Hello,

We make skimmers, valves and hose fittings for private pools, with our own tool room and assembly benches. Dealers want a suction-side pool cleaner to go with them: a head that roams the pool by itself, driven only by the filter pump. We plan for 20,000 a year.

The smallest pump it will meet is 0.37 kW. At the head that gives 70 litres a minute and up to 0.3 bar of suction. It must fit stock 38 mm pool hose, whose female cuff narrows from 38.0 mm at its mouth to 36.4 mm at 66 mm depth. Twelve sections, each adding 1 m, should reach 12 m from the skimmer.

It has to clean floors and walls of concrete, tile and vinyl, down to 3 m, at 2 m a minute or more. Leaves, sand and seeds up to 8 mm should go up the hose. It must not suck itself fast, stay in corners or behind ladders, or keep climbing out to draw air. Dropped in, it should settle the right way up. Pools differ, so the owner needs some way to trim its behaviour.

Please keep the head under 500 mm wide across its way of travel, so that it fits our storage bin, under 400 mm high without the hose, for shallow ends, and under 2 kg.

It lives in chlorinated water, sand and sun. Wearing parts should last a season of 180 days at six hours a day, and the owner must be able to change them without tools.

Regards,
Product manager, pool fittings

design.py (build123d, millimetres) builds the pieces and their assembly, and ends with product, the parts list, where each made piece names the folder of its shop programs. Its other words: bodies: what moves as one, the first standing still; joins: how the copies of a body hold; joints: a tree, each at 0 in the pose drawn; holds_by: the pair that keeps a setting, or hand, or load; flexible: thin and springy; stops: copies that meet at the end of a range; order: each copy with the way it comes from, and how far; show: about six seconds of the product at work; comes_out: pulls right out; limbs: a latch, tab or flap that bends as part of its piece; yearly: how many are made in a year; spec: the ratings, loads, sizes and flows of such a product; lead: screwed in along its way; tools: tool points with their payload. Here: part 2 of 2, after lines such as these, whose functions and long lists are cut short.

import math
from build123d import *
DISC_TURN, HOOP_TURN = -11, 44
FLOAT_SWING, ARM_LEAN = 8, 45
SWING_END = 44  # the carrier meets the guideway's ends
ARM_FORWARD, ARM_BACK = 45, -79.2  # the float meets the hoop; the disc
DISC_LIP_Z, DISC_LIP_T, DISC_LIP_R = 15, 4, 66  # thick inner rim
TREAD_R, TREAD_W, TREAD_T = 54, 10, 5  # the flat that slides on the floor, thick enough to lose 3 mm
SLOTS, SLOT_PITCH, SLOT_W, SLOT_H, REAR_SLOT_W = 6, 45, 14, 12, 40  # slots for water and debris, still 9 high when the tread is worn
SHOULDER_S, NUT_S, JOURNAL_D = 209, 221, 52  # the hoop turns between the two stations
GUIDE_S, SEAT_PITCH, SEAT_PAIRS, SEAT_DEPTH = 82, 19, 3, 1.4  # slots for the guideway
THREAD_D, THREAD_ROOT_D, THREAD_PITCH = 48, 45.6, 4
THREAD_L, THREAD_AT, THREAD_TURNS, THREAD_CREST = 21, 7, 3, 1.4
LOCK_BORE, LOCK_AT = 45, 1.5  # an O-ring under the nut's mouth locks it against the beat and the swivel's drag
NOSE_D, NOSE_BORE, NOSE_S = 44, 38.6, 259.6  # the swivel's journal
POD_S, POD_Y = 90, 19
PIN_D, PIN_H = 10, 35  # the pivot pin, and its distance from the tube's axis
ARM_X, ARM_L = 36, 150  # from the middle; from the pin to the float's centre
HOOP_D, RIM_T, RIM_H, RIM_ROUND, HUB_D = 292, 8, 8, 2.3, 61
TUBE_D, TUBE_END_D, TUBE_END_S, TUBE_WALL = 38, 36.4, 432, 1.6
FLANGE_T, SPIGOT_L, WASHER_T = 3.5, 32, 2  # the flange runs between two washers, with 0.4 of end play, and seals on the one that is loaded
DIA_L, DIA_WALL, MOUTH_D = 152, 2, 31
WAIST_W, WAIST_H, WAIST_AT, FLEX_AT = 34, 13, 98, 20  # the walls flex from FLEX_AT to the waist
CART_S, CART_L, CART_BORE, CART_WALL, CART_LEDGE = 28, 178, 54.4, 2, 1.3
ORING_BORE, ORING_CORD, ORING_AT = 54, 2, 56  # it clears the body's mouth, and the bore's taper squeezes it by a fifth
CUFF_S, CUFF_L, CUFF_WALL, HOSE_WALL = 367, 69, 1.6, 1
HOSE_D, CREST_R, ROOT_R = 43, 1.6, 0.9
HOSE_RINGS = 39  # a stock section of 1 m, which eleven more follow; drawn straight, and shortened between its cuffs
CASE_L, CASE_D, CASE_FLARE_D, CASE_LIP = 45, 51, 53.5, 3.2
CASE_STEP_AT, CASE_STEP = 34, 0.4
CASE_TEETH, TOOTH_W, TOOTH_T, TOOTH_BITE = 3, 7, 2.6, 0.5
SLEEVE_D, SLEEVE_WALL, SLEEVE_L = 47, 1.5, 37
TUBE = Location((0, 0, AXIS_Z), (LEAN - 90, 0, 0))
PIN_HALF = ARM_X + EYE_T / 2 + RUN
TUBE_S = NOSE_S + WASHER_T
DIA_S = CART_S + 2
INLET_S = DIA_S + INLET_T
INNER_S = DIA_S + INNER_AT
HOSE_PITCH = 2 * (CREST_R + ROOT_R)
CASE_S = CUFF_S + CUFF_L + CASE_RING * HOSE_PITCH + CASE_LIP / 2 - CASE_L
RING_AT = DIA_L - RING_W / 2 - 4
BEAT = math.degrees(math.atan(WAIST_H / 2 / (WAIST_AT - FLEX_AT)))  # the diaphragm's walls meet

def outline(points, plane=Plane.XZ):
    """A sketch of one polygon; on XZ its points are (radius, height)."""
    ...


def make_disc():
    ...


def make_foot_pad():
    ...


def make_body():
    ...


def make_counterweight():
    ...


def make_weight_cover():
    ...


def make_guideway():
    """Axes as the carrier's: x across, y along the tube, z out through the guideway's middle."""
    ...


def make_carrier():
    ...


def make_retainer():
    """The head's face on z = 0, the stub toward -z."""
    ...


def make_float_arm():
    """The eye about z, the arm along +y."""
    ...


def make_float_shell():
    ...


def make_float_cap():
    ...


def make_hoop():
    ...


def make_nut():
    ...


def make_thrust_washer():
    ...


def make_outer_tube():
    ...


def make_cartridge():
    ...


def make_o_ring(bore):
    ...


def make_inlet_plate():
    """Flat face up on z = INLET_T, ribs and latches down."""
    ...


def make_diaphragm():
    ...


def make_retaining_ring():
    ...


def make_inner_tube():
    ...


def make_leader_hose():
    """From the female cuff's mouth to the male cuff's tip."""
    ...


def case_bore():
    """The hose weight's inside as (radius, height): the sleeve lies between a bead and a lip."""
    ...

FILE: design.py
def make_weight_case():
    with BuildPart() as case:
        revolve(outline([*case_bore(), (CASE_D / 2 - 1.5, CASE_L), (CASE_D / 2 - 0.2, CASE_L - 1.5), (CASE_D / 2, CASE_STEP_AT),
                         (CASE_D / 2 + CASE_STEP, CASE_STEP_AT), (CASE_D / 2 + CASE_STEP + 0.3, 6), (CASE_FLARE_D / 2 - 0.1, 3), (CASE_FLARE_D / 2, 0)]), Axis.Z)
        # Teeth in the lip: the hose dents under them as they click over its corrugations
        with Locations((0, 0, CASE_L - CASE_LIP / 2)):
            with PolarLocations(HOSE_D / 2 - TOOTH_BITE, CASE_TEETH):
                Box(TOOTH_BITE + 1.5, TOOTH_W, TOOTH_T, align=(Align.MIN, Align.CENTER, Align.CENTER))
    return case.part


def make_weight_sleeve():
    with BuildPart() as sleeve:
        with BuildSketch():
            Circle(SLEEVE_D / 2)
            Circle(SLEEVE_D / 2 - SLEEVE_WALL, mode=Mode.SUBTRACT)
        extrude(amount=SLEEVE_L)
    return sleeve.part


def on_tube(s, turn=0):
    return TUBE * Location((0, 0, s), (0, 0, turn))


GUIDE = on_tube(GUIDE_S) * Rot(90, 0, 0)
CARRIER = GUIDE * Rot(0, FLOAT_SWING, 0)
PIVOT = CARRIER * Pos(0, 0, PIN_H)
ARMS = PIVOT * Rot(-ARM_LEAN, 0, 0)
FLOAT = ARMS * Pos(0, 0, ARM_L)

if __name__ == "__main__":
    arm, retainer, washer = make_float_arm(), make_retainer(), make_thrust_washer()
    assembly = Compound(children=[
        Rot(0, 0, DISC_TURN) * make_disc(),  # Finned disc-1
        Location() * make_foot_pad(),  # Foot pad-1
        TUBE * make_body(),  # Body-1
        on_tube(POD_S) * make_counterweight(),  # Counterweight-1
        on_tube(POD_S) * make_weight_cover(),  # Weight cover-1
        on_tube(CART_S) * make_cartridge(),  # Cartridge-1
        on_tube(CART_S + ORING_AT) * make_o_ring(ORING_BORE),  # Cartridge O-ring-1
        on_tube(INLET_S) * make_inlet_plate(),  # Inlet plate-1
        on_tube(DIA_S) * make_diaphragm(),  # Diaphragm-1
        on_tube(DIA_S + RING_AT) * make_retaining_ring(),  # Retaining ring-1
        on_tube(INNER_S) * make_inner_tube(),  # Inner tube-1
        on_tube((SHOULDER_S + NUT_S) / 2, HOOP_TURN) * make_hoop(),  # Deflector hoop-1
        on_tube(TUBE_S) * make_outer_tube(),  # Outer tube-1
        *[on_tube(s) * washer for s in (TUBE_S + FLANGE_T, NOSE_S)],  # Thrust washer
        on_tube(NUT_S + LOCK_AT) * make_o_ring(LOCK_BORE),  # Nut O-ring-1
        on_tube(NUT_S) * make_nut(),  # Nut-1
        GUIDE * make_guideway(),  # Guideway-1
        CARRIER * make_carrier(),  # Carrier-1
        *[ARMS * Location((side * ARM_X, 0, 0), (90, 90, 0)) * arm for side in (-1, 1)],  # Float arm
        *[PIVOT * Location((side * PIN_HALF, 0, 0), (0, side * 90, 90)) * retainer for side in (-1, 1)],  # Arm retainer
        FLOAT * make_float_shell(),  # Float shell-1
        FLOAT * make_float_cap(),  # Float cap-1
        on_tube(CUFF_S) * make_leader_hose(),  # Leader hose-1
        on_tube(CASE_S) * make_weight_case(),  # Hose weight case-1
        on_tube(CASE_S + CASE_L - CASE_LIP - SLEEVE_L) * make_weight_sleeve(),  # Hose weight sleeve-1
    ])

SHOW_STEPS = 12
AXIS = list(TUBE.z_axis.direction)
DOWN_AXIS = [-v for v in AXIS]


def point(place, x=0, y=0, z=0):
    return list((place * Pos(x, y, z)).position)


def way(place, x=0, y=0, z=0):
    return [b - a for a, b in zip(point(place), point(place, x, y, z))]


OUTLET = point(TUBE, z=TUBE_END_S + CUFF_L + HOSE_RINGS * HOSE_PITCH - 5)
BLUE, NAVY, DARK = "#0452ac plastic", "#1a3c84 plastic", "#12305a plastic"


def made(folder, material, finish, **more):
    return {"folder": folder, "material": material, "finish": finish, **more}


def at_work(step):
    part, shut = step / SHOW_STEPS, BEAT * (step % 2)
    sway = math.sin(2 * math.pi * part)
    return {"foot turn": round(50 * sway), "float swing": round(-30 * sway), "float pitch": round(-70 * math.sin(math.pi * part) ** 2),
            "hoop spin": round(360 * part), "hose swivel": round(-120 * sway), "diaphragm upper wall": shut, "diaphragm lower wall": shut}


product = {
    "name": "Suction-side pool cleaner",
    "yearly": 20000,
    "pieces": {  # all plastics in UV-stabilised grades
        "Finned disc": made("disc", "TPU", BLUE),
        "Foot pad": made("foot_pad", "TPU", BLUE),
        "Body": made("body", "ASA", BLUE),
        "Counterweight": made("counterweight", "zinc", "dark grey paint"),
        "Weight cover": made("weight_cover", "ASA", BLUE),
        "Cartridge": made("cartridge", "PP", BLUE),
        "Cartridge O-ring": {"bought": f"ORING {ORING_BORE}x{ORING_CORD}", "material": "rubber EPDM"},
        "Inlet plate": made("inlet_plate", "ABS", DARK),
        "Diaphragm": made("diaphragm", "silicone", "#d8dc6a plastic"),
        "Retaining ring": made("retaining_ring", "PP", "white plastic"),
        "Inner tube": made("inner_tube", "PP", "white plastic"),
        "Deflector hoop": made("hoop", "PP", NAVY),
        "Outer tube": made("outer_tube", "PP", DARK),
        "Thrust washer": made("thrust_washer", "HDPE", "white plastic"),
        "Nut O-ring": {"bought": f"ORING {LOCK_BORE}x{ORING_CORD}", "material": "rubber EPDM"},
        "Nut": made("nut", "PP", BLUE),
        "Guideway": made("guideway", "acetal (POM)", DARK),
        "Carrier": made("carrier", "acetal (POM)", DARK),
        "Float arm": made("float_arm", "PP-GF30", NAVY),
        "Arm retainer": made("retainer", "acetal (POM)", DARK),
        "Float shell": made("float_shell", "PP", NAVY),
        "Float cap": made("float_cap", "PP", NAVY),
        "Leader hose": {"bought": "sectional pool hose 38 mm, EVA, with female and male cuffs", "material": "LDPE", "finish": DARK, "flexible": True},
        "Hose weight case": made("weight_case", "PP", BLUE),
        "Hose weight sleeve": made("weight_sleeve", "stainless steel 316", "stainless steel"),
    },
    "bodies": {
        "disc": ["Finned disc-1"],
        "head": ["Foot pad-1", "Body-1", "Counterweight-1", "Weight cover-1", "Cartridge-1", "Cartridge O-ring-1", "Inlet plate-1",
                 "Diaphragm-1", "Retaining ring-1", "Inner tube-1", "Thrust washer-1", "Thrust washer-2", "Nut O-ring-1", "Guideway-1"],
        "nut": ["Nut-1"],
        "carrier": ["Carrier-1", "Arm retainer-1", "Arm retainer-2"],
        "float": ["Float arm-1", "Float arm-2", "Float shell-1", "Float cap-1"],
        "hoop": ["Deflector hoop-1"],
        "swivel": ["Outer tube-1", "Leader hose-1", "Hose weight case-1", "Hose weight sleeve-1"],
    },
    "joins": [
        ["Foot pad-1", "Body-1", "snap"],  # the soft rim is stretched over the base plate
        ["Counterweight-1", "Weight cover-1", "press"],
        ["Weight cover-1", "Body-1", "snap"],
        ["Inlet plate-1", "Cartridge-1", "snap"],
        ["Diaphragm-1", "Inlet plate-1", "snap"],  # pinched and buttoned in like a grommet
        ["Retaining ring-1", "Diaphragm-1", "snap"],
        ["Inner tube-1", "Diaphragm-1", "snap"],
        ["Guideway-1", "Body-1", "snap"],
        ["Carrier-1", "Guideway-1", "snap"],
        ["Arm retainer-1", "Carrier-1", "snap"],
        ["Arm retainer-2", "Carrier-1", "snap"],
        ["Float cap-1", "Float shell-1", "weld"],
        ["Float arm-1", "Float shell-1", "weld"],
        ["Float arm-2", "Float shell-1", "weld"],
        ["Leader hose-1", "Outer tube-1", "press"],  # twisted on and off by hand
        ["Hose weight sleeve-1", "Hose weight case-1", "snap"],
        ["Hose weight case-1", "Leader hose-1", "snap"],  # a detent, which the owner slides along the hose to trim the cleaner
    ],
    "joints": [
        {"name": "foot turn", "type": "hinge", "on": "disc", "moves": "head", "at": [0, 0, DISC_LIP_Z + DISC_LIP_T / 2], "axis": [0, 0, 1], "holds_by": "load"},
        {"name": "float swing", "type": "hinge", "on": "head", "moves": "carrier", "at": point(GUIDE), "axis": AXIS,
         "range": [-SWING_END - FLOAT_SWING, SWING_END - FLOAT_SWING], "holds_by": "load"},
        {"name": "float pitch", "type": "hinge", "on": "carrier", "moves": "float", "at": point(PIVOT), "axis": way(PIVOT, x=-1),
         "range": [ARM_BACK - ARM_LEAN, ARM_FORWARD - ARM_LEAN], "holds_by": "load"},
        {"name": "hoop spin", "type": "hinge", "on": "head", "moves": "hoop", "at": point(TUBE, z=(SHOULDER_S + NUT_S) / 2), "axis": AXIS},
        {"name": "hose swivel", "type": "hinge", "on": "head", "moves": "swivel", "at": point(TUBE, z=NOSE_S), "axis": AXIS},
        # No axis of the cleaner: the owner unscrews the nut by hand to take off the hoop and the swivel
        {"name": "service nut", "type": "screw", "on": "head", "moves": "nut", "at": point(TUBE, z=NUT_S), "axis": AXIS, "pitch": THREAD_PITCH,
         "range": [0, 360 * (THREAD_TURNS + 1)], "comes_out": True},
    ],
    "stops": [
        {"joint": "float swing", "at": SWING_END - FLOAT_SWING, "between": ["Carrier-1", "Guideway-1"]},
        {"joint": "float swing", "at": -SWING_END - FLOAT_SWING, "between": ["Carrier-1", "Guideway-1"]},
        {"joint": "float pitch", "at": ARM_FORWARD - ARM_LEAN, "between": ["Float shell-1", "Deflector hoop-1"]},
        {"joint": "float pitch", "at": ARM_BACK - ARM_LEAN, "between": ["Float shell-1", "Finned disc-1"]},
    ],
    "limbs": [
        {"name": f"diaphragm {name}", "of": "Diaphragm-1",
         "box": [[-WAIST_W / 3, min(side, side * MOUTH_D), FLEX_AT], [WAIST_W / 3, max(side, side * MOUTH_D), WAIST_AT]],
         "at": point(TUBE, y=side * MOUTH_D * 0.3, z=DIA_S + FLEX_AT), "axis": [side, 0, 0], "range": [0, BEAT]}
        for name, side in (("upper wall", -1), ("lower wall", 1))
    ],
    "order": [
        {"put": ["Body-1"]},
        {"group": "weight", "steps": [{"put": ["Weight cover-1"]}, {"put": ["Counterweight-1"], "from": way(TUBE, y=-1), "travel": 40}]},
        {"put": ["@weight"], "from": way(TUBE, y=1), "travel": 30},
        {"group": "drive", "steps": [
            {"put": ["Diaphragm-1"]},
            {"put": ["Inlet plate-1"], "from": DOWN_AXIS, "travel": 15},
            {"put": ["Inner tube-1"], "from": AXIS, "travel": 25},
            {"put": ["Retaining ring-1"], "from": AXIS, "travel": 245},
            {"put": ["Cartridge-1"], "from": AXIS, "travel": 440},
            {"put": ["Cartridge O-ring-1"], "from": AXIS, "travel": 330}]},
        {"put": ["@drive"], "from": DOWN_AXIS, "travel": 470},
        {"put": ["Deflector hoop-1"], "from": AXIS, "travel": 220},
        {"put": ["Nut O-ring-1"], "from": AXIS, "travel": 200},
        {"put": ["Thrust washer-2"], "from": AXIS, "travel": 160},
        {"put": ["Outer tube-1"], "from": AXIS, "travel": 190},
        {"put": ["Thrust washer-1"], "from": AXIS, "travel": 190},
        {"put": ["Nut-1"], "path": [way(TUBE, z=THREAD_L), way(TUBE, z=200)], "lead": THREAD_PITCH, "at": point(TUBE)},
        {"group": "float unit", "steps": [
            {"put": ["Guideway-1"]},
            {"put": ["Carrier-1"], "from": way(CARRIER, z=1), "travel": 25},
            {"put": ["Float arm-1"], "from": way(PIVOT, x=-1), "travel": 15},
            {"put": ["Float arm-2"], "from": way(PIVOT, x=1), "travel": 15},
            {"put": ["Arm retainer-1"], "from": way(PIVOT, x=-1), "travel": 20},
            {"put": ["Arm retainer-2"], "from": way(PIVOT, x=1), "travel": 20},
            {"group": "float", "steps": [{"put": ["Float shell-1"]}, {"put": ["Float cap-1"], "from": way(FLOAT, x=1), "travel": 10}]},
            {"put": ["@float"], "from": way(FLOAT, z=1), "travel": 20}]},
        {"put": ["@float unit"], "from": way(GUIDE, z=1), "travel": 60},
        {"put": ["Foot pad-1"], "from": [0, 0, -1], "travel": 20},
        {"put": ["Finned disc-1"], "from": [0, 0, -1], "travel": 40},  # worked over the sole one side at a time
        {"group": "hose", "steps": [
            {"put": ["Hose weight case-1"]},
            {"put": ["Hose weight sleeve-1"], "from": DOWN_AXIS, "travel": 55},
            {"put": ["Leader hose-1"], "from": AXIS, "travel": 100}]},
        {"put": ["@hose"], "from": AXIS, "travel": 75},
    ],
    "show": [{"move": at_work(step), "seconds": 0.5, "steady": True} for step in range(1, SHOW_STEPS + 1)],
    # No motors, cables or boards: the pool's pump (0.37 kW or more) is the supply, by way of the hose, and the only stop.
    # The regulating valve, the adaptor and the flow gauge sit at the skimmer, and are left out with it
    "tools": [{"on": "Foot pad-1", "at": [0, 0, 0], "payload_kg": 0}],
    "spec": {
        "grams": 1500,
        # At each beat the pump's 0.3 bar tugs the hose with 35 N, and 25 N of that drives the hoop against a wall
        "loads": [{"on": "Outer tube-1", "newtons": 35, "way": AXIS, "at": point(TUBE, z=TUBE_END_S)},
                  {"on": "Deflector hoop-1", "newtons": 25, "way": [0, -1, 0], "at": point(TUBE, y=HOOP_D / 2, z=(SHOULDER_S + NUT_S) / 2)}],
        # What passes the sole's slots passes the drive, whose bore is wider
        "flows": [{"of": "water", "bar": 0.3, "in": [0, 0, 12], "out": OUTLET, "bore": 12},
                  {"of": "water", "bar": 0.3, "in": [0, TREAD_W / 2 - TREAD_R, SLOT_H / 2], "out": OUTLET, "bore": 9}],
    },
}
